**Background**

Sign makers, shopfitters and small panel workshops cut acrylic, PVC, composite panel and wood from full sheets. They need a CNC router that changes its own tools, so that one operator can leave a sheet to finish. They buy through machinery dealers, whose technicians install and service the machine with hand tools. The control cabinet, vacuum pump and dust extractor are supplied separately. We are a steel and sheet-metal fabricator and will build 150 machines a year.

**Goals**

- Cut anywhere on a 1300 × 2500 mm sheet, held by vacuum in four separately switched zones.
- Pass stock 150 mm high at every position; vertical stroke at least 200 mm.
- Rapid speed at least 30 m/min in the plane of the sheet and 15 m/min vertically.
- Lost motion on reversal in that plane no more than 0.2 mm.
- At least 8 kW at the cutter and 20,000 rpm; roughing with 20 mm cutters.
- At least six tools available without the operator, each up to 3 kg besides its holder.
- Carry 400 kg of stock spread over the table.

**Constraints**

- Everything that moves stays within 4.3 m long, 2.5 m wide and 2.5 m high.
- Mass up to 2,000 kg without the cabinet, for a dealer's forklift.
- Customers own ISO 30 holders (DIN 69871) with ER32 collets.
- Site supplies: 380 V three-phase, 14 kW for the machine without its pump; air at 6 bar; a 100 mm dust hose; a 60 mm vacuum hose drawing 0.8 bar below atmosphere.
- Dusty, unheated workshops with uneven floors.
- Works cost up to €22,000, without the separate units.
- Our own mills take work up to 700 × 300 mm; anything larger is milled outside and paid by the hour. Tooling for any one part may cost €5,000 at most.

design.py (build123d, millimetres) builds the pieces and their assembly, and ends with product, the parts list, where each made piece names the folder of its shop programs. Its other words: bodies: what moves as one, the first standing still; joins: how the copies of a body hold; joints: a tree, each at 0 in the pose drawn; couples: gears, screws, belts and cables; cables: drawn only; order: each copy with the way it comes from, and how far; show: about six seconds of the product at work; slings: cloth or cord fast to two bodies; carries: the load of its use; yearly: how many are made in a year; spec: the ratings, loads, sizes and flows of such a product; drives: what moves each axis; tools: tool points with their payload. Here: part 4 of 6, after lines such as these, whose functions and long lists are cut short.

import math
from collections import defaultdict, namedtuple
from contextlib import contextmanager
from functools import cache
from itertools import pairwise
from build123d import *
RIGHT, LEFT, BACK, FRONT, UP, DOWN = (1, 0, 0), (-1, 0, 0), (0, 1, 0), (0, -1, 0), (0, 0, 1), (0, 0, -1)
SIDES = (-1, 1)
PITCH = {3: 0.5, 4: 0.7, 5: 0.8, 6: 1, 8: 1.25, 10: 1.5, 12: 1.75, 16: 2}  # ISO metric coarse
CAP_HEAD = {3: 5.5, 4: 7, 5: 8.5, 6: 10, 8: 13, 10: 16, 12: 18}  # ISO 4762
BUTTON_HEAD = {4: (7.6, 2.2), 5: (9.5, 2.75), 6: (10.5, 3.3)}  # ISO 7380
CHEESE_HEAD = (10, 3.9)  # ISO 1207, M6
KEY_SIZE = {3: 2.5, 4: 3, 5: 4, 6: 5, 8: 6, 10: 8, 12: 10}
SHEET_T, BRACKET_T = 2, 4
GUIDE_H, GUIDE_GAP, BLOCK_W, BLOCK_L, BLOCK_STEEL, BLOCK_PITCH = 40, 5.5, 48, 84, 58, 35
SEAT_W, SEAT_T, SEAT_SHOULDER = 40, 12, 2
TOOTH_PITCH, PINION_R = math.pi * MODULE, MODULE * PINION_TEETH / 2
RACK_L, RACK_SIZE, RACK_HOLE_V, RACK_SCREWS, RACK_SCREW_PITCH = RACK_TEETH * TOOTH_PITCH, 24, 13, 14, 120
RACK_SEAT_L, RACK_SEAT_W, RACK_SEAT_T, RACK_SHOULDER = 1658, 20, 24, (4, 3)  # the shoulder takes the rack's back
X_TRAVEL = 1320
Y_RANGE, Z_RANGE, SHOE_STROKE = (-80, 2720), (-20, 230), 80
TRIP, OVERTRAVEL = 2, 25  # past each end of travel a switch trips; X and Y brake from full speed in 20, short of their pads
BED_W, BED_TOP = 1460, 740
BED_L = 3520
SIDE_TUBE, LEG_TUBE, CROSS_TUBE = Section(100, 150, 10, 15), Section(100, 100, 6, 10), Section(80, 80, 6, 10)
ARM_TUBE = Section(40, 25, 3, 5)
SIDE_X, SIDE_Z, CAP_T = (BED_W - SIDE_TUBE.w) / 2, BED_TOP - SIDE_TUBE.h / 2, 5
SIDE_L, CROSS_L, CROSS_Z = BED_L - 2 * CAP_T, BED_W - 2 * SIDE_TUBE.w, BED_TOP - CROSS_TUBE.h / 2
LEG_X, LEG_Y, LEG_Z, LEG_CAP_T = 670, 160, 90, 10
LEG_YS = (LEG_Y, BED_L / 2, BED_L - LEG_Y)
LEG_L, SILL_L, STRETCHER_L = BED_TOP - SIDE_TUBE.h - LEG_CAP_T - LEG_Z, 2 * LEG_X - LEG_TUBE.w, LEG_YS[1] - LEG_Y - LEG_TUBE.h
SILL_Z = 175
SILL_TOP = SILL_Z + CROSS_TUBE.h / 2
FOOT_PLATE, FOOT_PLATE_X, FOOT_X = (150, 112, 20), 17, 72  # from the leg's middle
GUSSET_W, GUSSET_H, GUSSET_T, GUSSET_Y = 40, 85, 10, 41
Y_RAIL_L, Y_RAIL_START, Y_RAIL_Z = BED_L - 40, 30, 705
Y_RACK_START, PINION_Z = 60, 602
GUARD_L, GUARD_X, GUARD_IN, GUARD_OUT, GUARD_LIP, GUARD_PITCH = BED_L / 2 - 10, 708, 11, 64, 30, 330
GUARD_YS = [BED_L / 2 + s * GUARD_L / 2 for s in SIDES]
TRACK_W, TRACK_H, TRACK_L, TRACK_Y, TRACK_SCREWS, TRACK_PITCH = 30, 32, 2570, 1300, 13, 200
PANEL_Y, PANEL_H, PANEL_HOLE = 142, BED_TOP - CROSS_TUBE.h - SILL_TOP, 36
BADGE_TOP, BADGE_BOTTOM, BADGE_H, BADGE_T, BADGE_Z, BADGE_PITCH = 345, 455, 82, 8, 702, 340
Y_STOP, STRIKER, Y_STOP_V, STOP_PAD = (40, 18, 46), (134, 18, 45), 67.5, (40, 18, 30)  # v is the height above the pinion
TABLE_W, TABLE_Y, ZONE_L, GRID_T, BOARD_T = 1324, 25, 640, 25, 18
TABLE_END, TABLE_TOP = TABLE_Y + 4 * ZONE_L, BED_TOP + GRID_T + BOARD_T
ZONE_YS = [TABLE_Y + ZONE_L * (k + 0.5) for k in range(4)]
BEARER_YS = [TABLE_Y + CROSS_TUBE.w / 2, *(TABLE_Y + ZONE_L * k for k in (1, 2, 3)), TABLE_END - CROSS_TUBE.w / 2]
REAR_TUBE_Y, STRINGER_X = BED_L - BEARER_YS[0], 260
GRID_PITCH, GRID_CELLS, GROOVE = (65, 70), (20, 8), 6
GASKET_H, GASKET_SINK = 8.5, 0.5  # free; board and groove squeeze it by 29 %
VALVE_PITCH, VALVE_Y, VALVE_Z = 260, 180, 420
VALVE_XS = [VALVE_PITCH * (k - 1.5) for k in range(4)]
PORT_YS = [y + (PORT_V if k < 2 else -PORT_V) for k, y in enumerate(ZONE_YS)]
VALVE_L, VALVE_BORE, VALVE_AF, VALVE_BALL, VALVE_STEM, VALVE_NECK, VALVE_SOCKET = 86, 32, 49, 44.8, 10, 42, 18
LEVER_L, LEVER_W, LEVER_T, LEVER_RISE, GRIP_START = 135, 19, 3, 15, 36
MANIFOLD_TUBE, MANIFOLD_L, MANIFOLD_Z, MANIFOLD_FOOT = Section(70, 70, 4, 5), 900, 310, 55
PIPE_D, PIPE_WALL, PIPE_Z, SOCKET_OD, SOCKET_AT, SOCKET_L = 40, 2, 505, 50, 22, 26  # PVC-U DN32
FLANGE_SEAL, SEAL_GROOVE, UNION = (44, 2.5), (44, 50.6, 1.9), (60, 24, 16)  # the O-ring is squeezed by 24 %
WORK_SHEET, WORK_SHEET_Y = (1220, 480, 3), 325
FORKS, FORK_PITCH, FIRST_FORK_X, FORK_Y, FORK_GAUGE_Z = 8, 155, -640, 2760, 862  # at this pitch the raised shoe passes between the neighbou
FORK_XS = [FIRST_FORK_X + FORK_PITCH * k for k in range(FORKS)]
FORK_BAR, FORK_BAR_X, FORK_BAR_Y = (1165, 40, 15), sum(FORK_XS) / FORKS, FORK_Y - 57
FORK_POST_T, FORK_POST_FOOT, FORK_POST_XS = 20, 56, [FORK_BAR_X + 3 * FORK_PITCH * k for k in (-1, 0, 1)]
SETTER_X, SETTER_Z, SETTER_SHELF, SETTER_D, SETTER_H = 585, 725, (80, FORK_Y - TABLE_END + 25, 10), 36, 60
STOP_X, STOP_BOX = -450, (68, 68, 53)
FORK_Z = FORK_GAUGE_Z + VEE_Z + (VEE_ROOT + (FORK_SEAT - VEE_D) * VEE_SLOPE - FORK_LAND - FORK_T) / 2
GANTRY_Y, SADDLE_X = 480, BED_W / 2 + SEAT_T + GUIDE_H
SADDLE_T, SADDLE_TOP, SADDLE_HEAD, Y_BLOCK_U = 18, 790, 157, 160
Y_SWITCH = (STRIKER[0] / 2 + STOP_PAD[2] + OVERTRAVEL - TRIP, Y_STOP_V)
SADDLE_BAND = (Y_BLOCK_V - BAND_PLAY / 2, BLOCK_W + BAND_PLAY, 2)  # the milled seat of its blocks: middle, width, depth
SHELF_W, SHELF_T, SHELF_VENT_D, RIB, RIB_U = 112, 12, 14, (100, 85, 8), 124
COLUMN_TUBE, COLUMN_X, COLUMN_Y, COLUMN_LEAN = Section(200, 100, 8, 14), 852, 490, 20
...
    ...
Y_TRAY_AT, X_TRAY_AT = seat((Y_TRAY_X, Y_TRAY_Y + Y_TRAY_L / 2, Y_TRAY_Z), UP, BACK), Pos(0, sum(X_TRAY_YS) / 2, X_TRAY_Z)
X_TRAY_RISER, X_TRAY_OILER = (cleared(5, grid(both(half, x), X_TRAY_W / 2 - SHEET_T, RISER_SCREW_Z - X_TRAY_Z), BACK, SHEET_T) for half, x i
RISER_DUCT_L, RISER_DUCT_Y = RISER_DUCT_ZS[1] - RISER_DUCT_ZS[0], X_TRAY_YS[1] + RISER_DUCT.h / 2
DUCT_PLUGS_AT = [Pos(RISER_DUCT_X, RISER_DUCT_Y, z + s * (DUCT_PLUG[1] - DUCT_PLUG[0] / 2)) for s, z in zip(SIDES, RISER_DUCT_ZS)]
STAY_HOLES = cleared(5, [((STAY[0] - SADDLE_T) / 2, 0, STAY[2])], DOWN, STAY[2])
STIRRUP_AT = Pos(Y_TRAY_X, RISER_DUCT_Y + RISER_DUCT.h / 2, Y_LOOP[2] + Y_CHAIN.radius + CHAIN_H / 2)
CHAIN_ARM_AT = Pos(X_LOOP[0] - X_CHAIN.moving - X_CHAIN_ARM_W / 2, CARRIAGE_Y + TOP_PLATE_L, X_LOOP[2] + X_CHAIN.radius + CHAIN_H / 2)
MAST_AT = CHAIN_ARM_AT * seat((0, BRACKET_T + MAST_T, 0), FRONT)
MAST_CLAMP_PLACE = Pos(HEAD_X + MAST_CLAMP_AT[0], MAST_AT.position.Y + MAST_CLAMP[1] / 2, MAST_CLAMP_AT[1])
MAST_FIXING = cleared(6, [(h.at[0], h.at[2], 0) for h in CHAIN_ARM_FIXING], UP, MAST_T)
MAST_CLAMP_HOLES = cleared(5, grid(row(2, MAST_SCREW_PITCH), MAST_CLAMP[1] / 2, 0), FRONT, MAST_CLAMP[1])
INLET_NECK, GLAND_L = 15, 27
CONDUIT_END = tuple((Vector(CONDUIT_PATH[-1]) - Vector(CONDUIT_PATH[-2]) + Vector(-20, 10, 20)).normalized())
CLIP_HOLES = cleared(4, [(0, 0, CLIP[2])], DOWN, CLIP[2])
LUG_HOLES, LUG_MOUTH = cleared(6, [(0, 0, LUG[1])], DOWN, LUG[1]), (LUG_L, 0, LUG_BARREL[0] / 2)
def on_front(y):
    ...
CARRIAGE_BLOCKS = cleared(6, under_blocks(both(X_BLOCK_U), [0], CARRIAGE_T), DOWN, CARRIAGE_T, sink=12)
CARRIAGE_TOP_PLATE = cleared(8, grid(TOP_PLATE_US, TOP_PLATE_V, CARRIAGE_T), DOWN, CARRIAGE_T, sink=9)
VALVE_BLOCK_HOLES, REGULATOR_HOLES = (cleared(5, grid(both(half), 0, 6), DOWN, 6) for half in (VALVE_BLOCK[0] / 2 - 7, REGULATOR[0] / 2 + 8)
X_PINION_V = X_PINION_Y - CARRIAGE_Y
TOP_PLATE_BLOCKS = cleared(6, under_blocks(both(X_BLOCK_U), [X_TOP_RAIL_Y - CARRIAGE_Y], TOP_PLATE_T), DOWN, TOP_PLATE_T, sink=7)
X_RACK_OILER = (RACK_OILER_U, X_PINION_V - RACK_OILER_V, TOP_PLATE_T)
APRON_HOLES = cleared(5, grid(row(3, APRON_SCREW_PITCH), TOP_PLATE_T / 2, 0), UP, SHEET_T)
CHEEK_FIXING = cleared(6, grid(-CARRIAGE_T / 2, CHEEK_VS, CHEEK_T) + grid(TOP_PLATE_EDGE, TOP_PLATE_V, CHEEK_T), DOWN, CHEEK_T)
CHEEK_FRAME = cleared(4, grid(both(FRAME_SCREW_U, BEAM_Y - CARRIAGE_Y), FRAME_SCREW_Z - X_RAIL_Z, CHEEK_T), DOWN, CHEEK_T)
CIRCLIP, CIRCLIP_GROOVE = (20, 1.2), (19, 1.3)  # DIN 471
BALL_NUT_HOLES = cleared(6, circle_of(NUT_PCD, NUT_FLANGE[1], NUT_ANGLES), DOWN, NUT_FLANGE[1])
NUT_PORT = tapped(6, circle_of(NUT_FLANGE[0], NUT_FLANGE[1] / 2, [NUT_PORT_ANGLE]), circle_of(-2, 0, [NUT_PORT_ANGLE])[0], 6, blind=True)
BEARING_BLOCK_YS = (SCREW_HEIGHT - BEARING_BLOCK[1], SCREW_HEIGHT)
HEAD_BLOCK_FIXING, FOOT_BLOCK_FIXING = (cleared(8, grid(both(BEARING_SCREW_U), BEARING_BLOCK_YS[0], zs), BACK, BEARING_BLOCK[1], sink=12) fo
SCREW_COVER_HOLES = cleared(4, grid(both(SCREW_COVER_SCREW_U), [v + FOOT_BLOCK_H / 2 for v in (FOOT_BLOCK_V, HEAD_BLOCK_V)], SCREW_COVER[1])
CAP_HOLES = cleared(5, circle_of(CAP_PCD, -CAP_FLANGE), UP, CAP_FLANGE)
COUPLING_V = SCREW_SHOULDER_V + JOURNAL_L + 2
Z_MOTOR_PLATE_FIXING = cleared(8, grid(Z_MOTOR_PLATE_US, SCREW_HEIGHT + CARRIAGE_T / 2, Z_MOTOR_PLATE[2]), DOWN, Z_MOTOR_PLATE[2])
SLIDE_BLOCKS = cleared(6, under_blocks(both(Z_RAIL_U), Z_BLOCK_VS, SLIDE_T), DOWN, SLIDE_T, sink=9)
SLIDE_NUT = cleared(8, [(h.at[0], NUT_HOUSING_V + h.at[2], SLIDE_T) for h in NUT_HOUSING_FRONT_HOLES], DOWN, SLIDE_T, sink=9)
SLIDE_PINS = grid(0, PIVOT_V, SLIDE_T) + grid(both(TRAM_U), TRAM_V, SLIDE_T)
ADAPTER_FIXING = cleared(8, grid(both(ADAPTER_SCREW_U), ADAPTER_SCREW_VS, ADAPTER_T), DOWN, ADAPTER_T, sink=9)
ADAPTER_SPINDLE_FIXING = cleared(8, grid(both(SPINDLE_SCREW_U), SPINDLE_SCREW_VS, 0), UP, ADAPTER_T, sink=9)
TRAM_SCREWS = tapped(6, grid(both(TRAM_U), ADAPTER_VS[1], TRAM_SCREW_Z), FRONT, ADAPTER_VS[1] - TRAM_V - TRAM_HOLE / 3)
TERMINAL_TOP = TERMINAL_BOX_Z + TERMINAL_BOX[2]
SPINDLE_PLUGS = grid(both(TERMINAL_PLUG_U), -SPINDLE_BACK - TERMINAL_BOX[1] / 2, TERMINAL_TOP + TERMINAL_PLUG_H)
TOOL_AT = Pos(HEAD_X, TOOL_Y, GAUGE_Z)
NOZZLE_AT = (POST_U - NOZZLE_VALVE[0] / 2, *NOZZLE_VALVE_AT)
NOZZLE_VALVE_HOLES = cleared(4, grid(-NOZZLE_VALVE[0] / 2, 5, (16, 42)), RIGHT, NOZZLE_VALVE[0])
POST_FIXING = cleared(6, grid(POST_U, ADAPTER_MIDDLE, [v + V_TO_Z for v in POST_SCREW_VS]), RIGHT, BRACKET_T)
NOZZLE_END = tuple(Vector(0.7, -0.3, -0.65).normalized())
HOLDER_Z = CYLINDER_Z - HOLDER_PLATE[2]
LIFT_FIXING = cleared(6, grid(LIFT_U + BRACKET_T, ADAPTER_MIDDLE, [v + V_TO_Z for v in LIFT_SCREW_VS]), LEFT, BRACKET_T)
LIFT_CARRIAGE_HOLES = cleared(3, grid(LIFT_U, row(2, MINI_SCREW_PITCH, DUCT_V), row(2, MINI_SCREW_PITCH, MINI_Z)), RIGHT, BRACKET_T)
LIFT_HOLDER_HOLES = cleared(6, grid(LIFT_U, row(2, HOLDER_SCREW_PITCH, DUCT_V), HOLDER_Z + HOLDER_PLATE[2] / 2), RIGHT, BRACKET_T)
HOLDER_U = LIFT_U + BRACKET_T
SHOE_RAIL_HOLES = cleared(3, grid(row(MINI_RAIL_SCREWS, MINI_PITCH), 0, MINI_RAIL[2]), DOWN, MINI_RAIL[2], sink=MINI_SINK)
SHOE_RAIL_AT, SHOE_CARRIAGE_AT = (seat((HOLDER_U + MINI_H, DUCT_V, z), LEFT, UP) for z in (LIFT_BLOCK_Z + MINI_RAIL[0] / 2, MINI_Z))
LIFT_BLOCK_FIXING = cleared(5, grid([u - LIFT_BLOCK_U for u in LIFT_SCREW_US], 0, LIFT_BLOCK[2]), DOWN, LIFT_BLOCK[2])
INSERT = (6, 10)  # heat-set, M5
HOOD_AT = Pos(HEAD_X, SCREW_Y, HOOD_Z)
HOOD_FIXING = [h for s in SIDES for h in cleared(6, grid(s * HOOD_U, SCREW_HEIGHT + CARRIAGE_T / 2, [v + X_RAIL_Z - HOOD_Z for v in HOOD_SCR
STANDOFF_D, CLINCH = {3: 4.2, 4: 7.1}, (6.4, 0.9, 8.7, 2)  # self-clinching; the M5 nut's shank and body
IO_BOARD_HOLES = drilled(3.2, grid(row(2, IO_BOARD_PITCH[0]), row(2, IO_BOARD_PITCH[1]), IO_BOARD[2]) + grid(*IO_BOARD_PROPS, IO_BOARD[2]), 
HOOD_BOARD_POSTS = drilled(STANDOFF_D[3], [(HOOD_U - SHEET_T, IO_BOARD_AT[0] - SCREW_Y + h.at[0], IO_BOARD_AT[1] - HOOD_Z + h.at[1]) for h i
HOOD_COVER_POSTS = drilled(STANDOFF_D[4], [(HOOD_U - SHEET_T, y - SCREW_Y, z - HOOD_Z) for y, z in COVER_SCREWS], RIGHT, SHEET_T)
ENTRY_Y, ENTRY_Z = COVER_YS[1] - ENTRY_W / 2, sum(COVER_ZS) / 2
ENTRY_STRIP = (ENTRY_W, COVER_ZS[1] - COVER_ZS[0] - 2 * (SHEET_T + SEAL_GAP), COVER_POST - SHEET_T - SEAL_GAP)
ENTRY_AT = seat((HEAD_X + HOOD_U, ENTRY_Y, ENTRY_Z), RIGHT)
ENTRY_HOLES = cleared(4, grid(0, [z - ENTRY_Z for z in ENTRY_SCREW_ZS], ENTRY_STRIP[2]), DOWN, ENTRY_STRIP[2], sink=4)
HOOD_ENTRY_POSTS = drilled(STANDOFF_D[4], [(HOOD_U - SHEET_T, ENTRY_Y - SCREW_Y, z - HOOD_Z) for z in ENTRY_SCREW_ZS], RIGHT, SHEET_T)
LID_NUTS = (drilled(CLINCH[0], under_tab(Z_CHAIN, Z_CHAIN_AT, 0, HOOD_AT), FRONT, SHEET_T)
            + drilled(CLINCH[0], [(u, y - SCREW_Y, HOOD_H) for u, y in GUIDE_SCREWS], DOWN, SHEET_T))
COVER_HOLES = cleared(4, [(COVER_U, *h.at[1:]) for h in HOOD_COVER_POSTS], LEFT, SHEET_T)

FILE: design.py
def make_cable_clamp_strip():
    """The back wall of the board's box: it grips and seals each cable."""
    with BuildPart() as strip:
        add(plate_piece(ENTRY_STRIP, ENTRY_HOLES))
        for hole in ENTRY_HOLES:
            boss(STANDOFF_D[4] + 0.3, IO_BOARD_POST - SHEET_T, (*hole.at[:2], 0), mode=Mode.SUBTRACT)
        for name, level in IO_ROWS.items():
            boss(IO_LEADS[name], ENTRY_W, (-ENTRY_W / 2, IO_BOARD_AT[1] + level - ENTRY_Z, IO_LEAD_U), RIGHT, Mode.SUBTRACT)
    return strip.part


def make_head_board():
    return plate_piece(IO_BOARD, IO_BOARD_HOLES)


GUIDE_AT = Pos(HEAD_X + HOSE_PATH[-1][0], TOOL_Y + HOSE_PATH[-1][1], HOOD_TOP)
HOSE_GUIDE_HOLES = cleared(5, [(HEAD_X + u - GUIDE_AT.position.X, y - GUIDE_AT.position.Y, BRACKET_T) for u, y in GUIDE_SCREWS], DOWN, BRACKET_T)


HOSE_BUSH_HOLES = cleared(5, circle_of(HOSE_BUSH_PCD, BRACKET_T + HOSE_BUSH_FLANGE[1], (30, 150, 270)), DOWN, HOSE_BUSH_FLANGE[1])


def make_hose_guide():
    """Its eye holds the hose's bush."""
    (x0, y, _), (x1, _, _) = (h.at for h in HOSE_GUIDE_HOLES)
    with BuildPart() as guide:
        with BuildSketch():
            add(outline([(x0 - 14, y + 14), (x1 + 14, y + 14), (x1 + 14, y - 30), (10, 0), (-HOSE_GUIDE_D / 2, 0), (x0 - 14, y - 30)], radius=8))
            Circle(HOSE_BUSH_FLANGE[0] / 2)
            Circle(HOSE_GUIDE_D / 2, mode=Mode.SUBTRACT)
        extrude(amount=BRACKET_T)
        drill(HOSE_GUIDE_HOLES + cleared(5, [(*h.at[:2], BRACKET_T) for h in HOSE_BUSH_HOLES], DOWN, BRACKET_T))
    return guide.part


HOSE_BUSH_D, HOSE_BUSH_ZS = HOSE_GUIDE_D - 0.6, both(HOSE_BUSH_L / 2, BRACKET_T)


def make_hose_bush():
    """The hose slides in it on two or three ribs at a time, and both mouths are flared."""
    with BuildPart() as bush:
        with Locations((0, 0, HOSE_BUSH_ZS[0])):
            add(ring_piece(HOSE_BUSH_D, HOSE_BUSH_BORE, HOSE_BUSH_L))
        fillet(bush.edges().filter_by(GeomType.CIRCLE).group_by(SortBy.RADIUS)[0], HOSE_BUSH_FLARE)
        with Locations((0, 0, BRACKET_T)):
            add(ring_piece(HOSE_BUSH_FLANGE[0], HOSE_BUSH_BORE, HOSE_BUSH_FLANGE[1]))
        drill(HOSE_BUSH_HOLES)
    return bush.part


# ================================================================ standard fasteners
NUT_SIZE = {5: (8, 4.7), 6: (10, 5.2), 8: (13, 6.8), 16: (24, 14.8)}  # ISO 4032
WASHER = {3: (7, 3.2, 0.5), 6: (12, 6.4, 1.6), 8: (16, 8.4, 1.6), 12: (24, 13, 2.5)}  # ISO 7089
THIN_NUT = (13, 4)  # ISO 4035, M8 x 1


def socket_screw(m, length, crown, key, depth):
    top = crown[-1][1]
    with BuildPart() as fastener:
        add(turned_piece([(0, -length), (m - PITCH[m], -length), (m, PITCH[m] / 2 - length), (m, 0), *crown, (0, top)]))
        with BuildSketch(Plane.XY.offset(top)):
            RegularPolygon(key / 2, 6, major_radius=False)
        extrude(amount=-depth, mode=Mode.SUBTRACT)
    return fastener.part


def make_cap_screw(m, length):
    d = CAP_HEAD[m]
    return socket_screw(m, length, [(d, 0), (d, 0.9 * m), (0.9 * d, m)], KEY_SIZE[m], m / 2)


def make_button_screw(m, length):
    d, h = BUTTON_HEAD[m]
    return socket_screw(m, length, [(d, 0), (d, 0.15 * h), (0.85 * d, 0.55 * h), (0.5 * d, h)], KEY_SIZE[m - 1], h / 2)


def make_nylon_screw(m, length):
    d, h = CHEESE_HEAD
    with BuildPart() as fastener:
        add(turned_piece([(0, -length), (m - PITCH[m], -length), (m, PITCH[m] / 2 - length), (m, 0), (d, 0), (d, h), (0, h)]))
        block(both(d / 2), both(0.8), (h - 1.6, h), Mode.SUBTRACT)
    return fastener.part


def make_set_screw(m, length):
    with BuildPart() as fastener:
        add(turned_piece([(0, -length), (m - 1.5 * PITCH[m], -length), (m, 0.75 * PITCH[m] - length), (m, 0), (0, 0)]))
        with BuildSketch():
            RegularPolygon(m / 4, 6, major_radius=False)
        extrude(amount=-0.6 * m, mode=Mode.SUBTRACT)
    return fastener.part


def hexagon_nut(m, across, height):
    with BuildPart() as nut:
        hexagon(across, 0, height)
        boss(m, height, mode=Mode.SUBTRACT)
    return nut.part


def make_nut(m):
    return hexagon_nut(m, *NUT_SIZE[m])


def make_cylinder_nut():
    return hexagon_nut(CYLINDER_NOSE, *CYLINDER_NUT)


def make_thin_nut():
    return hexagon_nut(SWITCH_D, *THIN_NUT)


def make_washer(m):
    return ring_piece(*WASHER[m])


def make_dowel(d, length):
    return turned_piece([(0, 0), (0.8 * d, 0), (d, d / 10), (d, length - d / 10), (0.8 * d, length), (0, length)])


def make_diamond_pin():
    """Its head seats on the plate, and bears in its hole only by two lands, at +x and -x. The round dowel stands higher, and enters first."""
    (d, shank), (head, length) = DIAMOND_SHANK, DIAMOND_HEAD
    lead, slope = d / 10, math.tan(math.radians(DIAMOND_FLANK))
    waist = DIAMOND_LAND / 2 + slope * math.sqrt(head ** 2 - DIAMOND_LAND ** 2) / 2
    with BuildPart() as pin:
        add(turned_piece([(0, -shank), (d - 2 * lead, -shank), (d, lead - shank), (d, 0), (head, 0), (head, length - lead), (head - 2 * lead, length), (0, length)]))
        with BuildSketch():
            Circle(head)
            add(outline(mirrored([(0, -waist), (waist / slope, 0), (0, waist)])), mode=Mode.SUBTRACT)
        extrude(amount=length, mode=Mode.SUBTRACT)
    return pin.part


def make_standoff(m, length):
    return ring_piece(STANDOFF_D[m], m, length)


def make_clinch_nut():
    shank, depth, body, height = CLINCH
    return turned_piece([(5, -depth), (shank, -depth), (shank, 0), (body, 0), (body, height), (5, height)])


def make_insert():
    return turned_piece([(5, 0), (INSERT[0], 0), (INSERT[0], -INSERT[1]), (5, -INSERT[1])])


# ================================================================ putting it together
# Screws on what moves go in with medium threadlocker, and pipe threads with sealing tape. The screws of the guide blocks are class 12.9.
# Bed, side supports and beam are too large for the shop's own mills. Each goes out as a whole weldment, is stress-relieved at 600 C, and has all its
# seats cut in one set-up on a jobbing shop's 4 m gantry mill with an angle head. A seat's program gives that cut for the one piece
PLACES, BODIES, PADS, OIL_INLETS, EARTH_LUGS, JOINS, BENCHES = defaultdict(list), defaultdict(list), defaultdict(list), defaultdict(list), {}, [], [[]]


def place(name, places, body):
    """Notes where copies of a piece stand and what they move with; gives their names."""
    copies = []
    for at in places if isinstance(places, list) else [places]:
        PLACES[name].append(at)
        copies.append(f"{name}-{len(PLACES[name])}")
    BODIES[body] += copies
    return copies


def step(copies, way, travel):
    BENCHES[-1].append({"put": list(copies), "from": list(way), "travel": travel})
    return copies


def put(name, places, body, way=UP, travel=120):
    return step(place(name, places, body), way, travel)


def put_unit(parts, way=UP, travel=120):
    """The parts of one bought unit, each as (name, place, body), in one step."""
    return step([copy for part in parts for copy in place(*part)], way, travel)


@contextmanager
def bench(name, way, travel):
    """What is put inside is built aside, and then goes in as one."""
    BENCHES.append([])
    yield
    steps = BENCHES.pop()
    BENCHES[-1].append({"group": name, "steps": steps})
    step([f"@{name}"], way, travel)


def join(how, copies, *others):
    JOINS.extend([a, b, how] for a in copies for group in others for b in group)


def seats(at, holes, lift=0, far=False):
    """A place at the mouth of each hole (or at its far end), with z pointing out of it."""
    out = 1 if far else -1
    return [frame * seat(Vector(h.at) + Vector(h.way) * ((h.depth if far else h.sink) + out * lift), tuple(Vector(h.way) * out)) for frame in (at if isinstance(at, list) else [at]) for h in holes]


def fit(name, places, body, travel):
    """Fasteners go in along their axes, those that lie alike in one step."""
    alike = defaultdict(list)
    for at in places:
        alike[turned(at, UP)].append(at)
    return [copy for way, group in alike.items() for copy in put(name, group, body, way, travel)]


def screw(m, length, at, holes, body, kind="Cap", **where):
    return fit(f"{kind} screw M{m}x{length}", seats(at, holes, **where), body, length + holes[0].sink + 2)


def screw_on_washer(m, length, at, holes, body):
    fit(f"Washer M{m}", seats(at, holes), body, 20)
    screw(m, length, at, holes, body, lift=WASHER[m][2])


def fit_switch(at, face, body):
    """A home or limit switch, locked by a nut on the face that lies so far behind its tip."""
    put("Home switch", at, body, turned(at, UP), 40)
    put("Thin nut M8x1", at * Pos(0, 0, face), body, turned(at, UP), 30)


def bolt(length, at, holes, body, stack):
    """M5 button screws, with nuts behind what lies under the holes."""
    screw(5, length, at, holes, body, "Button")
    fit("Nut M5", seats(at, holes, stack, far=True), body, length)


def beside(side, out, y, z):
    """On a side of the bed, facing outward, with y up."""
    return seat((side * out, y, z), (side, 0, 0), (0, side, 0))


def facing(side):
    return Rot(0, 0, 90 - 90 * side)


def fit_oil_elbow(use, at, port, arm, body):
    """Screws an elbow into the port of the piece at at, and swivels it toward arm."""
    elbow = seat(moved(at, port.at), turned(at, -Vector(port.way)), arm)
    put("Oil elbow", elbow, body, turned(elbow, UP), 8)
    OIL_INLETS[use].append(moved(elbow, OIL_ELBOW_MOUTH))


def fit_rack_oiler(use, at, body):
    stem, felt = put_unit([("Rack oiler", at, body), ("Oiler felt", at, body)], turned(at, UP), 50)
    join("press", [felt], [stem])
    OIL_INLETS[use].append(moved(at, (0, 0, RACK_OILER_HEAD)))


def lay_rail(name, at, length, blocks, bed, car, screw_length, end, arm):
    """A rail, its screws, and the two blocks that are slid on from one end, with their oil ports toward each other."""
    put(name, at, bed, turned(at, UP), 60)
    screw(6, screw_length, at, rail_screw_holes(length), bed)
    cars = [at * Pos(u, 0, 0) * Rot(0, 0, turn) for u, turn in zip(blocks, (0, 180))]
    put("Guide block", cars, car, turned(at, (end, 0, 0)), length / 2 - min(end * u for u in blocks) + BLOCK_L)
    for guide in cars:
        fit_oil_elbow(name, guide, *BLOCK_PORT, arm, car)


def fit_stop(name, size, at, host, body):
    """A block welded on the host, with a pad on the face that looks toward -x."""
    stop = put(name, at, body, turned(at, UP), 30)
    join("weld", host, stop)
    PADS[body].append((stop, at * seat((-size[0] / 2, 0, size[2] - STOP_PAD[0] / 2 - 2), LEFT, UP)))


def glue_pads(body):
    for stop, at in PADS[body]:
        join("glue", stop, put("Stop pad", at, body, turned(at, UP), 20))


def earth(at, body):
    """A ring lug on a bared spot, under a screw of its own; notes the mouth of its barrel."""
    put("Earth lug", at, body, turned(at, UP), 20)
    screw(6, 10, at, LUG_HOLES, body, "Button")
    EARTH_LUGS[body] = moved(at, LUG_MOUTH)


def rack_drive(name, at, body, gap, plugs):
    """Motor plate, reducer, pinion and servo. The rack lies on +y with a tooth gap at x = gap; plugs turns the motor."""
    out, pinion, rotor = turned(at, UP), f"{name} pinion", f"{name} rotor"
    reducer = at * Pos(0, 0, MOTOR_PLATE[2])
    shaft = reducer * Rot(0, 0, 90 - math.degrees(gap % TOOTH_PITCH / PINION_R))
    wheel, motor = shaft * Pos(0, 0, -OUTPUT_COLLAR - PINION_L), reducer * Pos(0, 0, REDUCER_L) * Rot(0, 0, plugs)
    jack, washer = at * Pos(0, JACK_V, 0), wheel * Rot(180, 0, 0)
    put("Jack block", jack, body, out, 40)
    screw(6, 25, jack, JACK_FIXING, body)
    with bench(f"{name} drive", out, 150):
        put("Motor plate", at, body, out)
        _, output, sun = put_unit([("Reducer", reducer, body), ("Reducer output", shaft, pinion), ("Reducer input", reducer, rotor)], out, 80)
        screw(10, 25, at, MOTOR_PLATE_REDUCER, body)
        put("Key", shaft * KEY_PLANE.location, pinion, turned(shaft, RIGHT), 10)
        gear, = put("Pinion", wheel, pinion, turned(at, DOWN), 70)
        put("End washer", washer, pinion, turned(at, DOWN), 20)
        screw(8, 25, washer, END_WASHER_HOLES, pinion)
        stator, armature = put_unit([("Servo motor", motor, body), ("Servo rotor", motor, rotor)], out, 80)
        join("clamp", [sun], [armature])
        screw(8, 25, motor, SERVO_HOLES, body)
    screw_on_washer(8, 25, at, MOTOR_PLATE_SLOTS, body)
    screw(6, 40, jack, JACK_SCREW, body)
    return {"name": name, "on": body, "at": list(at.position), "pinion": gear, "gears": [sun, output], "motor": [stator, armature], "plugs": [moved(motor, p) for p in servo_plugs(SERVO_L)]}


def weld_bed():
    tubes = put("Left side tube", Pos(-SIDE_X, BED_L / 2, SIDE_Z), "bed")
    across = lambda ys: [Pos(0, y, CROSS_Z) for y in ys]
    bearers = put("Front bearer", across(BEARER_YS[:1]), "bed") + put("Bearer", across(BEARER_YS[1:]), "bed")
    middles, rear = put("Cross tube", across(ZONE_YS), "bed"), put("Rear tube", across([REAR_TUBE_Y]), "bed")
    tubes += put("Right side tube", Pos(SIDE_X, BED_L / 2, SIDE_Z), "bed", RIGHT)
    join("weld", bearers + middles + rear, tubes)
    for k, (y0, y1) in enumerate(pairwise(sorted(BEARER_YS + ZONE_YS))):
        stringers = put("Long stringer" if 0 < k < 7 else "Short stringer", [Pos(x, (y0 + y1) / 2, CROSS_Z) for x in both(STRINGER_X)], "bed")
        join("weld", stringers, [bearers[(k + 1) // 2], middles[k // 2]])
    legs = {}
    for side, tube in zip(SIDES, tubes):
        for y, way in ((CAP_T, FRONT), (BED_L - CAP_T, BACK)):
            join("weld", put("Tube cap", seat((side * SIDE_X, y, SIDE_Z), way), "bed", way, 30), [tube])
        caps = put("Leg cap", [Pos(side * LEG_X, y, LEG_Z + LEG_L) for y in LEG_YS], "bed", (side, 0, 0))
        legs[side] = put("Leg", [Pos(side * LEG_X, y, LEG_Z + LEG_L / 2) for y in LEG_YS], "bed", (side, 0, 0))
        for cap, leg in zip(caps, legs[side]):
            join("weld", [cap], [leg, tube])
    sills = put("Front sill", Pos(0, LEG_Y, SILL_Z), "bed", FRONT) + put("Sill", [Pos(0, y, SILL_Z) for y in LEG_YS[1:]], "bed", DOWN)
    stretchers = {}
    for side, tube in zip(SIDES, tubes):
        out = (side, 0, 0)
        stretchers[side] = put("Stretcher", [Pos(side * LEG_X, sum(ys) / 2, SILL_Z) for ys in pairwise(LEG_YS)], "bed", out)
        for k, (y, leg) in enumerate(zip(LEG_YS, legs[side])):
            at = Pos(side * LEG_X, y, LEG_Z) * facing(side)
            plate = put("Foot plate", at * Pos(0, 0, -FOOT_PLATE[2]), "bed", DOWN, 30)
            gussets = put("Foot gusset", [at * seat((LEG_TUBE.w / 2, v, 0), FRONT) for v in both(GUSSET_Y - GUSSET_T / 2)], "bed", out, 60)
            join("weld", [leg], plate, gussets, [sills[k]], stretchers[side][max(k - 1, 0):k + 1])
            join("weld", gussets, plate)
        join("weld", [tube], *(put("Y rail seat", beside(side, BED_W / 2, y, Y_RAIL_Z), "bed", out, 40) for y in row(2, Y_RAIL_L / 2, Y_RAIL_START + Y_RAIL_L / 2)))
        join("weld", [tube], *(put("Rack seat", beside(side, BED_W / 2, y, Y_PITCH_LINE + RACK_HOLE_V), "bed", out, 40) for y in Y_RACK_YS))
        for end, travel in zip(SIDES, Y_RANGE):
            y = GANTRY_Y + travel + end * (STRIKER[0] / 2 + STOP_REACH)
            fit_stop("Y stop", Y_STOP, seat((side * BED_W / 2, y, PINION_Z + Y_STOP_V), out, (0, end, 0)), [tube], "bed")
    join("weld", put("Valve panel", seat((0, PANEL_Y + SHEET_T, SILL_TOP), FRONT), "bed", FRONT, 60), sills[:1], legs[-1][:1], legs[1][:1])
    join("weld", bearers[-1:], put("Fork post", [seat((x - FORK_POST_T / 2, TABLE_END, CROSS_Z), RIGHT) for x in FORK_POST_XS], "bed", BACK, 40),
         put("Setter shelf", SETTER_SHELF_AT, "bed", BACK, 40))
    arms = put("Y tray arm", [Pos(Y_TRAY_X + (Y_ARM_L - Y_TRAY_W) / 2, y, Y_TRAY_Z - ARM_TUBE.h / 2) for y in Y_ARM_YS], "bed")
    join("weld", arms[:1], stretchers[-1][:1])
    join("weld", arms[1:], stretchers[-1][1:])
    join("weld", put("Y tray", Y_TRAY_AT, "bed", UP, 60), arms[:2], put("Inlet plate", INLET_AT, "bed", FRONT, 40))
    join("weld", put("Y tray", Y_TRAY_AT * Pos(Y_TRAY_L, 0, 0), "bed", UP, 60), arms[1:])
    for side in SIDES:
        feet = [Pos(side * (LEG_X + FOOT_X), y, 0) for y in LEG_YS]
        put("Levelling foot", feet, "bed", DOWN, 80)
        BENCHES[-1].append({"put": place("Nut M16", [at * Pos(0, 0, LEG_Z) for at in feet], "bed"), "path": [[0, 0, 60], [side * 250, 0, 0]]})


def fit_vacuum():
    ports = [seat((x, VALVE_Y, VALVE_Z), FRONT, DOWN) for x in VALVE_XS]
    balls = [at * Rot(0, 0, -90 * (k > 0)) for k, at in enumerate(ports)]  # the first is open
    feet = [Pos(side * MANIFOLD_L / 2, VALVE_Y, SILL_TOP) * facing(side) for side in SIDES]
    with bench("manifold", BACK, 100):
        manifold = put("Manifold", Pos(0, VALVE_Y, MANIFOLD_Z), "bed")
        join("weld", manifold, *(put("Manifold foot", at, "bed", turned(at, RIGHT), 30) for at in feet),
             put("Manifold outlet", seat((0, VALVE_Y + MANIFOLD_TUBE.w / 2, MANIFOLD_Z), BACK), "bed", BACK, 30),
             put("Weld nipple", [Pos(x, VALVE_Y, MANIFOLD_Z + MANIFOLD_TUBE.h / 2) for x in VALVE_XS], "bed", UP, 30))
        for k, (at, ball) in enumerate(zip(ports, balls), 1):
            put_unit([("Valve body", at, "bed"), ("Valve ball", ball, f"valve {k}")], UP, 30)
        elbows = put("Valve elbow", [Pos(x, VALVE_Y, PIPE_Z) for x in VALVE_XS], "bed", UP, 30)
    screw(6, 12, feet, MANIFOLD_FOOT_HOLES, "bed")
    for k, (name, x, y) in enumerate(zip(("First", "Second", "Third", "Fourth"), VALVE_XS, PORT_YS)):
        put_unit([("Valve lever", balls[k], f"valve {k + 1}"), ("Valve grip", balls[k], f"valve {k + 1}")], FRONT, 30)
        put("Nut M6", balls[k] * Pos(0, 0, VALVE_NECK + LEVER_T), f"valve {k + 1}", FRONT, 20)
        pipe = put(f"{name} zone pipe", seat((x, VALVE_Y + SOCKET_AT, PIPE_Z), BACK), "bed", BACK, 40)
        elbow = put("Pipe elbow", Pos(x, y, PIPE_Z) * Rot(180, 0, 0), "bed", BACK, 40)
        upstand = put("Upstand pipe", Pos(x, y, PIPE_Z + SOCKET_AT), "bed", UP, 40)
        flange, zone = seat((x, y, BED_TOP), DOWN), Pos(0, ZONE_YS[k], BED_TOP) * Rot(0, 0, 180 * (k > 1))
        with bench(f"zone {k + 1}", UP, 80):
            put("Middle grid plate" if 0 < k < 3 else "End grid plate", zone, "bed")
            put("O-ring 44x2.5", flange * Pos(0, 0, SEAL_GROOVE[2] - FLANGE_SEAL[1] / 2), "bed", DOWN, 20)
            join("glue", upstand, elbow, put("Zone flange", flange, "bed", DOWN, 40))
            screw(5, 20, flange, ZONE_FLANGE_HOLES, "bed")
        join("glue", pipe, [elbows[k]], elbow)
        screw_on_washer(6, 25, zone, GRID_HOLES, "bed")
        put("Zone gasket", zone * Pos(0, 0, GRID_T - GROOVE - GASKET_SINK), "bed", UP, 20)
        put("Spoil board", zone * Pos(0, 0, GRID_T), "bed", UP, 60)
        screw(6, 16, zone * Pos(0, 0, GRID_T), BOARD_HOLES, "bed", "Nylon")


def fit_bed():
    for side in SIDES:
        out = (side, 0, 0)
        rail_y = Y_RAIL_START + Y_RAIL_L / 2
        lay_rail("Y rail", beside(side, BED_W / 2 + SEAT_T, rail_y, Y_RAIL_Z), Y_RAIL_L, both(Y_BLOCK_U, side * (GANTRY_Y - rail_y)), "bed", "gantry", 20, -side, out)
        at = beside(side, BED_W / 2 + RACK_SEAT_T, Y_RACK_START + RACK_L, Y_PITCH_LINE)
        put("Y rack", at, "bed", out, 40)
        screw(6, 30, at, Y_RACK_HOLES, "bed")
    glue_pads("bed")
    earth(seat((-SIDE_X + BED_EARTH[0], BED_EARTH[1], BED_TOP - SIDE_TUBE.h), DOWN, LEFT), "bed")
    tracks = [Pos(x, TRACK_Y, BED_TOP) for x in both(SIDE_X)]
    put("Clamp track", tracks, "bed", UP, 60)
    screw(6, 16, tracks, TRACK_HOLES, "bed")
    guards = [Pos(side * GUARD_X, y, BED_TOP) * facing(side) for side in SIDES for y in GUARD_YS]
    put("Rail guard", guards, "bed", UP, 60)
    screw(6, 10, guards, GUARD_HOLES, "bed", "Button")
    badge = seat((0, TABLE_Y, BADGE_Z), FRONT)
    put("Badge", badge, "bed", FRONT, 30)
    screw(6, 16, badge, BADGE_HOLES, "bed", "Button")
    bar, forks = Pos(FORK_BAR_X, FORK_BAR_Y, FORK_Z - FORK_BAR[2]), [Pos(x, FORK_Y, FORK_Z) for x in FORK_XS]
    put("Fork bar", bar, "bed", UP, 30)
    screw(8, 30, bar, FORK_BAR_FIXING, "bed")
    pockets = put("Tool fork", forks, "bed", UP, 30)
    screw_on_washer(6, 20, forks, FORK_HOLES, "bed")
    for holder, fork in zip(put("Tool holder", [Pos(x, FORK_Y, FORK_GAUGE_Z) for x in FORK_XS[1:]], "bed", BACK, 60), pockets[1:]):
        join("snap", [holder], [fork])
    put("Tool setter", SETTER_AT, "bed", UP, 30)
    screw(5, 16, SETTER_AT, SETTER_HOLES, "bed")
    put_unit([("Stop box", STOP_AT, "bed"), ("Stop button", STOP_AT * Pos(0, 0, STOP_BOX[2]), "bed")], BACK, 30)
    screw(4, 10, STOP_AT, STOP_HOLES, "bed")
    for clips, way in ((SIDE_CLIPS_AT, RIGHT), (BEARER_CLIPS_AT, DOWN)):
        put("Cable clip", clips, "bed", way, 20)
        screw(4, 16, clips, CLIP_HOLES, "bed", "Button")
    put("Base connector", INLET_AT, "bed", BACK, 30)
    end = Pos(INLET_AT.position + Vector(0, -INLET_PLATE[2] - GLAND_L - CONDUIT_PATH[0][1], 0))
    put_unit([("Conduit gland", INLET_AT * Pos(0, 0, INLET_PLATE[2]), "bed"), ("Conduit", end, "bed"), ("Conduit gland", end * seat(CONDUIT_PATH[-1], CONDUIT_END, Vector(CONDUIT_END).cross(Vector(UP))), "bed")], FRONT, 30)
    put("Work sheet", Pos(0, WORK_SHEET_Y, TABLE_TOP), "bed", UP, 20)
    join("rests", ["Work sheet-1"], ["Spoil board-1"])


def fit_side_support(side, name):
    out, saddle = (side, 0, 0), beside(side, SADDLE_X, GANTRY_Y, PINION_Z)
    face = SADDLE_X + SADDLE_T
    with bench(f"{name} support", out, 60):
        plate = put("Saddle", saddle, "gantry", out)
        shelf = put("Saddle shelf", Pos(side * (face + SHELF_W / 2), GANTRY_Y, SADDLE_TOP - SHELF_T), "gantry", out, 30)
        ribs = put("Saddle rib", [seat((side * face, y, SADDLE_TOP - SHELF_T), (0, -side, 0), out) for y in both(RIB_U, GANTRY_Y)], "gantry", out, 30)
        column = put("Column", seat((side * COLUMN_X, COLUMN_Y, SADDLE_TOP), (0, -math.sin(LEAN), math.cos(LEAN)), (0, math.cos(LEAN), math.sin(LEAN))), "gantry", UP, 30)
        inner = saddle * Pos(0, 0, -SADDLE_BAND[2])
        join("weld", plate, shelf, ribs, put("Striker", inner * Pos(0, Y_STOP_V, -STRIKER[2]), "gantry", (-side, 0, 0), 30), put("Pinion guard", inner, "gantry", (-side, 0, 0), 30))
        join("weld", shelf, ribs, column)
        join("weld", column, put("Crown plate", Pos(side * COLUMN_X, PAD_Y, CROWN_Z), "gantry", UP, 30))
    screw(6, 25, saddle, SADDLE_FIXING, "gantry")
    for end in SIDES if side < 0 else SIDES[:1]:  # both sides home at the front; the left one has the rear limit
        fit_switch(saddle * Pos(end * side * Y_SWITCH[0], Y_SWITCH[1], Y_SWITCH_TIP - SADDLE_X), face - Y_SWITCH_TIP, "gantry")
    fit_rack_oiler("Y rack", saddle * Pos(RACK_OILER_U, RACK_OILER_V, SADDLE_T), "gantry")
    oil = saddle * Pos(*SADDLE_OIL_AT, SADDLE_T)
    put("Saddle oil distributor", oil, "gantry", out, 30)
    screw(5, 30, oil, oil_block_holes(SADDLE_PORTS), "gantry")
    if side < 0:
        earth(saddle * Pos(*SADDLE_EARTH, SADDLE_T) * Rot(0, 0, 180), "gantry")
    return rack_drive(f"{name} Y", saddle * Pos(0, 0, SADDLE_T), "gantry", side * (Y_RACK_START - GANTRY_Y), 90 - 90 * side)

def fit_beam():
    pads = [Pos(x, PAD_Y, BEAM_BOTTOM - PAD[2]) for x in both(COLUMN_X)]
    rails = [seat((0, BEAM_FRONT, X_RAIL_Z), FRONT), Pos(0, X_TOP_RAIL_Y, BEAM_TOP)]
    with bench("beam", UP, 60):
        beam = put("Beam", Pos(0, BEAM_Y, BEAM_Z), "gantry")
        for side in SIDES:
            for x in (INNER_DIAPHRAGM_X - DIAPHRAGM_T / 2, COLUMN_X - DIAPHRAGM_T / 2, BEAM_L / 2 - DIAPHRAGM_T):
                join("weld", beam, put("Diaphragm", beside(side, x, BEAM_Y, BEAM_Z), "gantry", (side, 0, 0), BEAM_L / 2 - x + 10))
        arms = put("X tray arm", [Pos(x, X_TRAY_YS[1] - X_ARM_L / 2, X_TRAY_Z - ARM_TUBE.h / 2) for x in X_ARM_XS], "gantry", BACK, 30)
        join("weld", beam, arms, put("Beam pad", pads, "gantry", DOWN, 30), *(put("X rail seat", at, "gantry", turned(at, UP), 30) for at in rails),
             put("Rack seat", Pos(0, X_PITCH_LINE - RACK_HOLE_V, BEAM_TOP) * Rot(0, 0, 180), "gantry", UP, 30),
             put("Home flag", [Pos(x, CARRIAGE_Y + X_SWITCH[1], BEAM_TOP) for x in both((X_TRAVEL + FLAG[0]) / 2 + TRIP, X_SWITCH[0])], "gantry", UP, 30))
        for side in SIDES:
            fit_stop("X stop", X_STOP, Pos(side * ((X_TRAVEL + CARRIAGE_W) / 2 + CHEEK_T + STOP_REACH), X_STOP_Y, BEAM_TOP) * facing(side), beam, "gantry")
        join("weld", put("X tray", X_TRAY_AT, "gantry", UP, 30), arms)
        glue_pads("gantry")
        put("Grommet", [Pos(x, TRAY_DROP[1], X_TRAY_Z) for x in both(TRAY_DROP[0])], "gantry", UP, 20)
    join("press", put("Dowel 10x40", pads[0] * Pos(0, REAR_BOLT_Y, PAD[2] - BEAM_DOWEL[1]), "gantry", UP, 45), ["Crown plate-1"])
    screw_on_washer(12, 45, pads, PAD_FIXING, "gantry")
    screw_on_washer(12, 40, PLACES["Crown plate"], CROWN_FIXING, "gantry")
    for at, arm in zip(rails, (UP, FRONT)):
        lay_rail("X rail", at * Pos(0, 0, SEAT_T), X_RAIL_L, both(X_BLOCK_U, HEAD_X), "gantry", "carriage", 20, -1, arm)
    at = Pos(0, X_PITCH_LINE, BEAM_TOP + RACK_SEAT_T) * Rot(0, 0, 180)
    put("X rack", at, "gantry", UP, 40)
    screw(6, 30, at, RACK_HOLES, "gantry")
    for at in BEAM_ENDS:
        put("Beam end plate", at, "gantry", turned(at, UP), 30)
        screw(6, 20, at, END_PLATE_FIXING, "gantry")


def fit_carriage():
    plate, top = on_front(CARRIAGE_Y), TOP_PLATE_AT
    with bench("carriage", FRONT, 330):
        put("Carriage plate", plate, "carriage", FRONT)
        put_unit([("Valve block", VALVE_BLOCK_PLACE, "carriage"), ("Valve cord grip", VALVE_GRIP_AT, "carriage")], BACK, 30)
        screw(5, 16, VALVE_BLOCK_PLACE, VALVE_BLOCK_HOLES, "carriage")
        put_unit([("Air regulator", REGULATOR_PLACE, "carriage"), ("Pressure switch", PRESSURE_SWITCH_AT, "carriage")], BACK, 30)
        screw(5, 16, REGULATOR_PLACE, REGULATOR_HOLES, "carriage")
        put("Top plate", top, "carriage", BACK, 30)
        screw(8, 35, plate, CARRIAGE_TOP_PLATE, "carriage")
    screw(6, 20, plate, CARRIAGE_BLOCKS, "carriage")
    screw(6, 20, top, TOP_PLATE_BLOCKS, "carriage")
    fit_rack_oiler("X rack", top * Pos(X_RACK_OILER), "carriage")
    fit_switch(X_SWITCH_AT, TOP_PLATE_Z + TOP_PLATE_T - X_SWITCH_AT.position.Z, "carriage")
    for side, gap, end, switch_v in zip(SIDES, BELLOWS_GAPS, BEAM_ENDS, Z_SWITCH[1]):
        out, face = (side, 0, 0), HEAD_X + side * CARRIAGE_W / 2
        cheek = seat((face - CHEEK_T * (side < 0), CARRIAGE_Y, X_RAIL_Z), RIGHT)
        put("Cheek", cheek, "carriage", out, 30)
        screw(6, 25, cheek, CHEEK_FIXING, "carriage", far=side < 0)
        fit_switch(seat((HEAD_X + side * Z_SWITCH_U, CARRIAGE_Y + Z_SWITCH[0], X_RAIL_Z + switch_v), out), CARRIAGE_W / 2 + CHEEK_T - Z_SWITCH_U, "carriage")
        name, bodies = ("Left bellows", ("gantry", "carriage")) if side < 0 else ("Right bellows", ("carriage", "gantry"))
        with bench(name.lower(), UP, 200):
            frames = put("Bellows frame", seat((gap[0] - FRAME_T, BEAM_Y, BELLOWS_TOP), RIGHT), bodies[0], LEFT)
            cover = put(name, seat((gap[0], BEAM_Y, BELLOWS_TOP), RIGHT), "carriage", RIGHT, 20)
            join("glue", cover, frames, put("Bellows frame", seat((gap[1], BEAM_Y, BELLOWS_TOP), RIGHT), bodies[1], RIGHT, 20))
        screw(4, 14, end, END_PLATE_FRAME, "gantry")
        screw(4, 14, cheek, CHEEK_FRAME, "carriage", far=side > 0)
    apron = top * seat((0, TOP_PLATE_L + SHEET_T, 0), FRONT)
    put("Carriage apron", apron, "carriage", BACK, 30)
    screw(5, 10, apron, APRON_HOLES, "carriage", "Button")
    put("Head oil distributor", HEAD_OIL_PLACE, "carriage", UP, 30)
    screw(5, 30, HEAD_OIL_PLACE, oil_block_holes(HEAD_PORTS), "carriage")
    earth(top * Pos(*HEAD_EARTH, TOP_PLATE_T) * Rot(0, 0, 90), "carriage")
    return rack_drive("X", top * Pos(0, X_PINION_V, TOP_PLATE_T) * Rot(0, 0, 180), "carriage", HEAD_X + RACK_L / 2, -90)


def on_screw(v):
    return Pos(HEAD_X, SCREW_Y, X_RAIL_Z + v)


def fit_z_axis():
    for u in both(Z_RAIL_U):
        at = on_front(Z_RAIL_Y) * Pos(u, Z_RAIL_V, 0) * Rot(0, 0, 90)
        lay_rail("Z rail", at, Z_RAIL_L, [v - Z_RAIL_V for v in Z_BLOCK_VS], "carriage", "slide", 25, 1, (math.copysign(1, u), 0, 0))
    top, foot, nut = on_screw(HEAD_BLOCK_V), on_screw(FOOT_BLOCK_V + FOOT_BLOCK_H) * Rot(0, 180, 0), on_screw(NUT_HOUSING_V)
    cap, races = on_screw(HEAD_BLOCK_V + HEAD_BLOCK_H + CAP_GAP) * Rot(180, 0, 0), SCREW_SHOULDER_V + 2 * FIXED_BEARING[3]
    floating = SCREW_SHOULDER_V - SCREW_L - FLOATING_BEARING[3]
    with bench("Z screw", FRONT, 100):
        spindle, _ = put_unit([("Ball screw", on_screw(SCREW_SHOULDER_V), "Z screw"), ("Ball nut", nut, "slide")])
        put("Nut housing", nut, "slide", DOWN, 140)
        screw(6, 25, nut, BALL_NUT_HOLES, "slide")
        fit_oil_elbow("Ball nut", nut, *NUT_PORT, UP, "slide")
        with bench("head bearing", UP, 100):
            housing = put("Head bearing block", top, "carriage")
            join("glue", housing, put("Screw buffer", on_screw(HEAD_BLOCK_V - Z_BUFFER[2]), "carriage", DOWN, 20))
            for v in (SCREW_SHOULDER_V, SCREW_SHOULDER_V + FIXED_BEARING[3]):
                put_unit([("Fixed bearing outer", on_screw(v), "carriage"), ("Fixed bearing inner", on_screw(v), "Z screw")], UP, 40)
            put("Bearing cap", cap, "carriage", UP, 20)
            screw(5, 16, cap, CAP_HOLES, "carriage")
        put("Bearing spacer", on_screw(races), "Z screw", UP, 60)
        put("Bearing nut", on_screw(races + SPACER[1]), "Z screw", UP, 50)
        with bench("foot bearing", DOWN, 50):
            housing = put("Foot bearing block", foot, "carriage")
            join("glue", housing, put("Screw buffer", on_screw(FOOT_BLOCK_V + FOOT_BLOCK_H), "carriage", UP, 20))
            put_unit([("Floating bearing outer", on_screw(floating), "carriage"), ("Floating bearing inner", on_screw(floating), "Z screw")], DOWN, 40)
        join("snap", put("Circlip", on_screw(floating - CIRCLIP[1]), "Z screw", DOWN, 20), [spindle])
    screw(8, 70, top, HEAD_BLOCK_FIXING, "carriage")
    screw(8, 70, foot, FOOT_BLOCK_FIXING, "carriage")
    slide, cover = on_front(SLIDE_Y), on_front(SCREW_Y + BEARING_BLOCK_YS[0])
    put("Screw cover", cover, "carriage", FRONT, 30)
    screw(4, 10, cover, SCREW_COVER_HOLES, "carriage", "Button")
    put("Riser", [slide * Pos(u, RISER_V, -RISER[2]) for u in both(Z_RAIL_U)], "slide", FRONT, 60)
    put("Slide plate", slide, "slide", FRONT, 60)
    screw(6, 50, slide, SLIDE_BLOCKS, "slide")
    screw(8, 25, slide, SLIDE_NUT, "slide")
    join("press", put("Dowel 8x24", [slide * Pos(u, v, z - ADAPTER_DOWEL[1] / 2) for u, v, z in SLIDE_PINS], "slide", FRONT, 20), ["Slide plate-1"])
    put("Slide oil distributor", SLIDE_OIL_PLACE, "slide", UP, 30)
    screw(5, 30, SLIDE_OIL_PLACE, oil_block_holes(SLIDE_PORTS), "slide")
    coupling = put("Coupling", on_screw(COUPLING_V), "Z screw", UP, 100)
    put("Z motor plate", on_screw(CARRIAGE_VS[1]), "carriage", UP, 30)
    screw(8, 35, on_screw(CARRIAGE_VS[1]), Z_MOTOR_PLATE_FIXING, "carriage")
    _, rotor = put_unit([("Brake servo motor", Z_MOTOR_AT, "carriage"), ("Brake servo rotor", Z_MOTOR_AT, "Z screw")], UP, 80)
    join("clamp", coupling, [spindle, rotor])
    screw(8, 25, Z_MOTOR_AT, SERVO_HOLES, "carriage")


def fit_spindle():
    adapter, at = on_front(ADAPTER_Y), TOOL_AT
    with bench("spindle", FRONT, 60):
        plate = put("Adapter plate", adapter, "slide")
        lower, upper = (adapter * Pos(0, v, ADAPTER_T) for v in SPINDLE_DOWEL_VS)
        join("press", put("Dowel 8x24", lower * Pos(0, 0, -ADAPTER_DOWEL[1] / 2), "slide", FRONT, 20), plate)
        # The diamond pin is pressed in to its shoulder, with the lands square to the line between the two pins within 3 degrees
        join("press", put("Diamond pin", upper, "slide", FRONT, 20), plate)
        parts = [(f"Spindle {name}", at, "slide") for name in ("body", "nose", "fan head", "fan cap", "terminal box")]
        put_unit([*parts, ("Spindle plug", [at * Pos(x, y, TERMINAL_TOP) for x, y, _ in SPINDLE_PLUGS], "slide"), ("Spindle shaft", at, "spindle")], FRONT, 40)
        screw(8, 25, adapter, ADAPTER_SPINDLE_FIXING, "slide")
        join("clamp", put("Tool holder", at, "spindle", DOWN, 90), ["Spindle shaft-1"])
        with bench("lift", RIGHT, 40):
            put("Lift bracket", at, "slide")
            put("Shoe carriage", at * SHOE_CARRIAGE_AT, "slide", RIGHT, 30)
            screw_on_washer(3, 8, at, LIFT_CARRIAGE_HOLES, "slide")
            put("Cylinder holder", at * Pos(HOLDER_U, DUCT_V, HOLDER_Z), "slide", RIGHT, 30)
            screw(6, 16, at, LIFT_HOLDER_HOLES, "slide")
        screw(6, 16, at, LIFT_FIXING, "slide")
        put_unit([("Cylinder body", CYLINDER_AT, "slide"), ("Cylinder rod", CYLINDER_AT, "shoe"), ("Reed switch", REED_AT, "slide")], UP, 60)
        put("Cylinder nut", CYLINDER_AT * Pos(0, 0, HOLDER_PLATE[2]), "slide", DOWN, 40)
        put("Air elbow", ELBOWS, "slide", FRONT, 20)
        lift = at * Pos(LIFT_BLOCK_U, DUCT_V, LIFT_BLOCK_Z)
        put("Nut M8", lift * Pos(CYLINDER_U - LIFT_BLOCK_U, 0, LIFT_BLOCK[2]), "shoe", DOWN, 30)
        with bench("dust shoe", DOWN, 260):
            duct = put("Shoe duct", at, "shoe")
            join("press", put("Insert M5", [at * Pos(u, DUCT_V, LIFT_BLOCK_Z) for u in LIFT_SCREW_US], "shoe", UP, 20), duct)
            join("glue", put("Shoe ring", at, "shoe", LEFT, 30), duct, put("Shoe lip", at * Pos(0, 0, SHOE_ZS[0]), "shoe", DOWN, 20))
            put("Lift block", lift, "shoe", UP, 20)
            screw(5, 60, lift, LIFT_BLOCK_FIXING, "shoe")
            put("Shoe rail", at * SHOE_RAIL_AT, "shoe", LEFT, 20)
            screw(3, 12, at * SHOE_RAIL_AT, SHOE_RAIL_HOLES[:2], "shoe")
    screw(6, 12, adapter, TRAM_SCREWS, "slide", "Set", lift=12 + TRAM_V + ADAPTER_DOWEL[0] / 2 - ADAPTER_VS[1])
    screw(8, 30, adapter, ADAPTER_FIXING, "slide")
    put("Chain post", at, "slide", FRONT, 100)
    screw(6, 16, at, POST_FIXING, "slide")
    valve = at * Pos(NOZZLE_AT)
    tip = valve * seat(NOZZLE_PATH[-1], NOZZLE_END, Vector(NOZZLE_END).cross(Vector(UP)))
    put_unit([("Nozzle valve", valve, "slide"), ("Nozzle hose", valve, "slide"), ("Nozzle tip", tip, "slide")], LEFT, 30)
    screw(4, 35, valve, NOZZLE_VALVE_HOLES, "slide")


def fit_hood():
    at = HOOD_AT
    board = seat((HEAD_X + HOOD_U - SHEET_T + IO_BOARD_POST, *IO_BOARD_AT), RIGHT)
    with bench("hood", UP, 380):
        hood = put("Hood", at, "carriage")
        for m, length, holes in ((3, IO_BOARD_POST, HOOD_BOARD_POSTS), (4, COVER_POST, HOOD_COVER_POSTS), (4, IO_BOARD_POST, HOOD_ENTRY_POSTS)):
            join("press", put(f"Standoff M{m}x{length}", [at * seat(h.at, RIGHT) for h in holes], "carriage", LEFT, length + 5), hood)
        lid = put("Hood lid", at, "carriage", UP, 160)
        join("weld", lid, hood)
        join("press", fit("Clinch nut M5", seats(at, LID_NUTS, far=True), "carriage", 10), lid)
    screw(6, 25, at, HOOD_FIXING, "carriage", "Button")
    put("Head board", board, "carriage", RIGHT, 30)
    screw(3, 6, board, IO_BOARD_HOLES, "carriage")
    strip = put("Cable clamp strip", ENTRY_AT, "carriage", RIGHT, 30)
    screw(4, 16, ENTRY_AT, ENTRY_HOLES, "carriage", "Button")
    join("glue", put("Cover seal", ENTRY_AT, "carriage", RIGHT, 30), hood, strip)
    with bench("side cover", RIGHT, 40):
        cover = put("Side cover", at, "carriage")
        join("weld", cover, put("Cover end", [at * Pos(0, 0, z - HOOD_Z) for z in (COVER_ZS[0], COVER_ZS[1] - SHEET_T)], "carriage", BACK, 30))
    screw(4, 8, at, COVER_HOLES, "carriage", "Button")
    with bench("hose", UP, 40):
        hose = put("Dust hose", TOOL_AT, "shoe")
        band = put("Hose clamp", TOOL_AT * Pos(SPIGOT_U, DUCT_V, SPIGOT_ZS[2] + 3) * Rot(0, 0, 35), "shoe", DOWN, 20)
    join("clamp", hose, band, ["Shoe duct-1"])
    with bench("hose guide", UP, 180):
        put("Hose guide", GUIDE_AT, "carriage")
        put("Hose bush", GUIDE_AT, "carriage", UP, 40)
        bolt(16, GUIDE_AT, HOSE_BUSH_HOLES, "carriage", BRACKET_T)
    screw(5, 10, GUIDE_AT, HOSE_GUIDE_HOLES, "carriage", "Button")


def fit_chains():
    put("Z chain", Z_CHAIN_AT, "slide", UP, 60)
    screw(5, 8, Z_CHAIN_AT, chain_tabs(Z_CHAIN)[0], "carriage", "Button")
    bolt(12, Z_CHAIN_AT, chain_tabs(Z_CHAIN)[1], "slide", BRACKET_T)
    put("X chain", X_CHAIN_AT, "carriage", UP, 260)
    bolt(12, X_CHAIN_AT, chain_tabs(X_CHAIN)[0], "gantry", SHEET_T)
    put("Chain arm", CHAIN_ARM_AT, "carriage", UP, 60)
    put("Cable mast", MAST_AT, "carriage", BACK, 10)
    screw(6, 25, MAST_AT, MAST_FIXING, "carriage")
    bolt(16, X_CHAIN_AT, chain_tabs(X_CHAIN)[1], "carriage", BRACKET_T)
    put("Mast clamp", MAST_CLAMP_PLACE, "carriage", BACK, 30)
    screw(5, 40, MAST_CLAMP_PLACE, MAST_CLAMP_HOLES, "carriage")
    put("Y chain", Y_CHAIN_AT, "gantry", UP, 60)
    bolt(12, Y_CHAIN_AT, chain_tabs(Y_CHAIN)[0], "bed", SHEET_T)
    stay = seat((-SADDLE_X - STAY[0] / 2, HOUSING_REAR - SHEET_T, HOUSING_SCREW_Z), BACK)
    with bench("riser duct", BACK, 100):
        duct = put("Riser duct", Pos(RISER_DUCT_X, RISER_DUCT_Y, sum(RISER_DUCT_ZS) / 2), "gantry")
        join("weld", duct, put("Duct stay", stay, "gantry", FRONT, 20), put("Chain stirrup", STIRRUP_AT, "gantry", BACK, 20))
    screw(5, 12, stay, STAY_HOLES, "gantry", "Button")
    bolt(12, X_TRAY_AT, X_TRAY_RISER, "gantry", RISER_DUCT.wall)
    bolt(16, Y_CHAIN_AT, chain_tabs(Y_CHAIN)[1], "gantry", BRACKET_T)
    for at, way in zip(DUCT_PLUGS_AT, (DOWN, UP)):
        join("press", put("Duct plug", at, "gantry", way, 20), duct)
    put("Lubricator", OILER_AT, "gantry", BACK, 30)
    screw(5, 10, X_TRAY_AT, X_TRAY_OILER, "gantry", "Button")


def fit_housing(side, name):
    out, at = (side, 0, 0), Pos(side * SADDLE_X, GANTRY_Y, PINION_Z)
    with bench(f"{name.lower()} housing", out, 340):
        wrap = put(f"{name} housing wrap", at, "gantry")
        join("weld", wrap, put(f"{name} housing side", at, "gantry", out, 30), put("Housing return", at * seat((-SHEET_T * (side < 0), 0, 0), RIGHT), "gantry", (-side, 0, 0), 20))
    screw(5, 10, at, [h._replace(at=(side * Vector(h.at).X, *tuple(h.at)[1:])) for h in HOUSING_HOLES], "gantry", "Button")


Y_PITCH_LINE, X_PITCH_LINE = PINION_Z + PINION_R, X_PINION_Y - PINION_R
Y_RACK_YS = row(2, RACK_L, Y_RACK_START + RACK_L)
STOP_REACH = OVERTRAVEL + STOP_PAD[2] + Y_STOP[0] / 2
Y_SWITCH_TIP, Z_SWITCH_U = BED_W / 2 + Y_STOP[2] + SWITCH_GAP, Z_RAIL_U + RISER[0] / 2 + SWITCH_GAP
BEAM_ENDS = [beside(side, BEAM_L / 2, BEAM_Y, BEAM_Z) for side in SIDES]
INLET_AT = seat((Y_TRAY_X, Y_TRAY_Y, Y_TRAY_Z + INLET_Z), FRONT)
SETTER_SHELF_AT = Pos(SETTER_X, TABLE_END + SETTER_SHELF[1] / 2, SETTER_Z - SETTER_SHELF[2])
SETTER_AT, STOP_AT = Pos(SETTER_X, FORK_Y, SETTER_Z), seat((STOP_X, REAR_TUBE_Y + CROSS_TUBE.w / 2, CROSS_Z), BACK)
SIDE_CLIPS_AT = [seat((-CROSS_L / 2, y, SIDE_CLIP_Z), RIGHT) for y in SIDE_CLIP_YS]
BEARER_CLIPS_AT = [seat((x, BEARER_YS[-1], BED_TOP - CROSS_TUBE.h), DOWN) for x in BEARER_CLIP_XS]
TOP_PLATE_AT, OILER_AT = Pos(HEAD_X, CARRIAGE_Y, TOP_PLATE_Z), Pos(OILER_X, X_TRAY_YS[1], RISER_SCREW_Z)
X_SWITCH_AT = TOP_PLATE_AT * Pos(*X_SWITCH, BEAM_TOP + FLAG[2] + SWITCH_GAP - TOP_PLATE_Z)
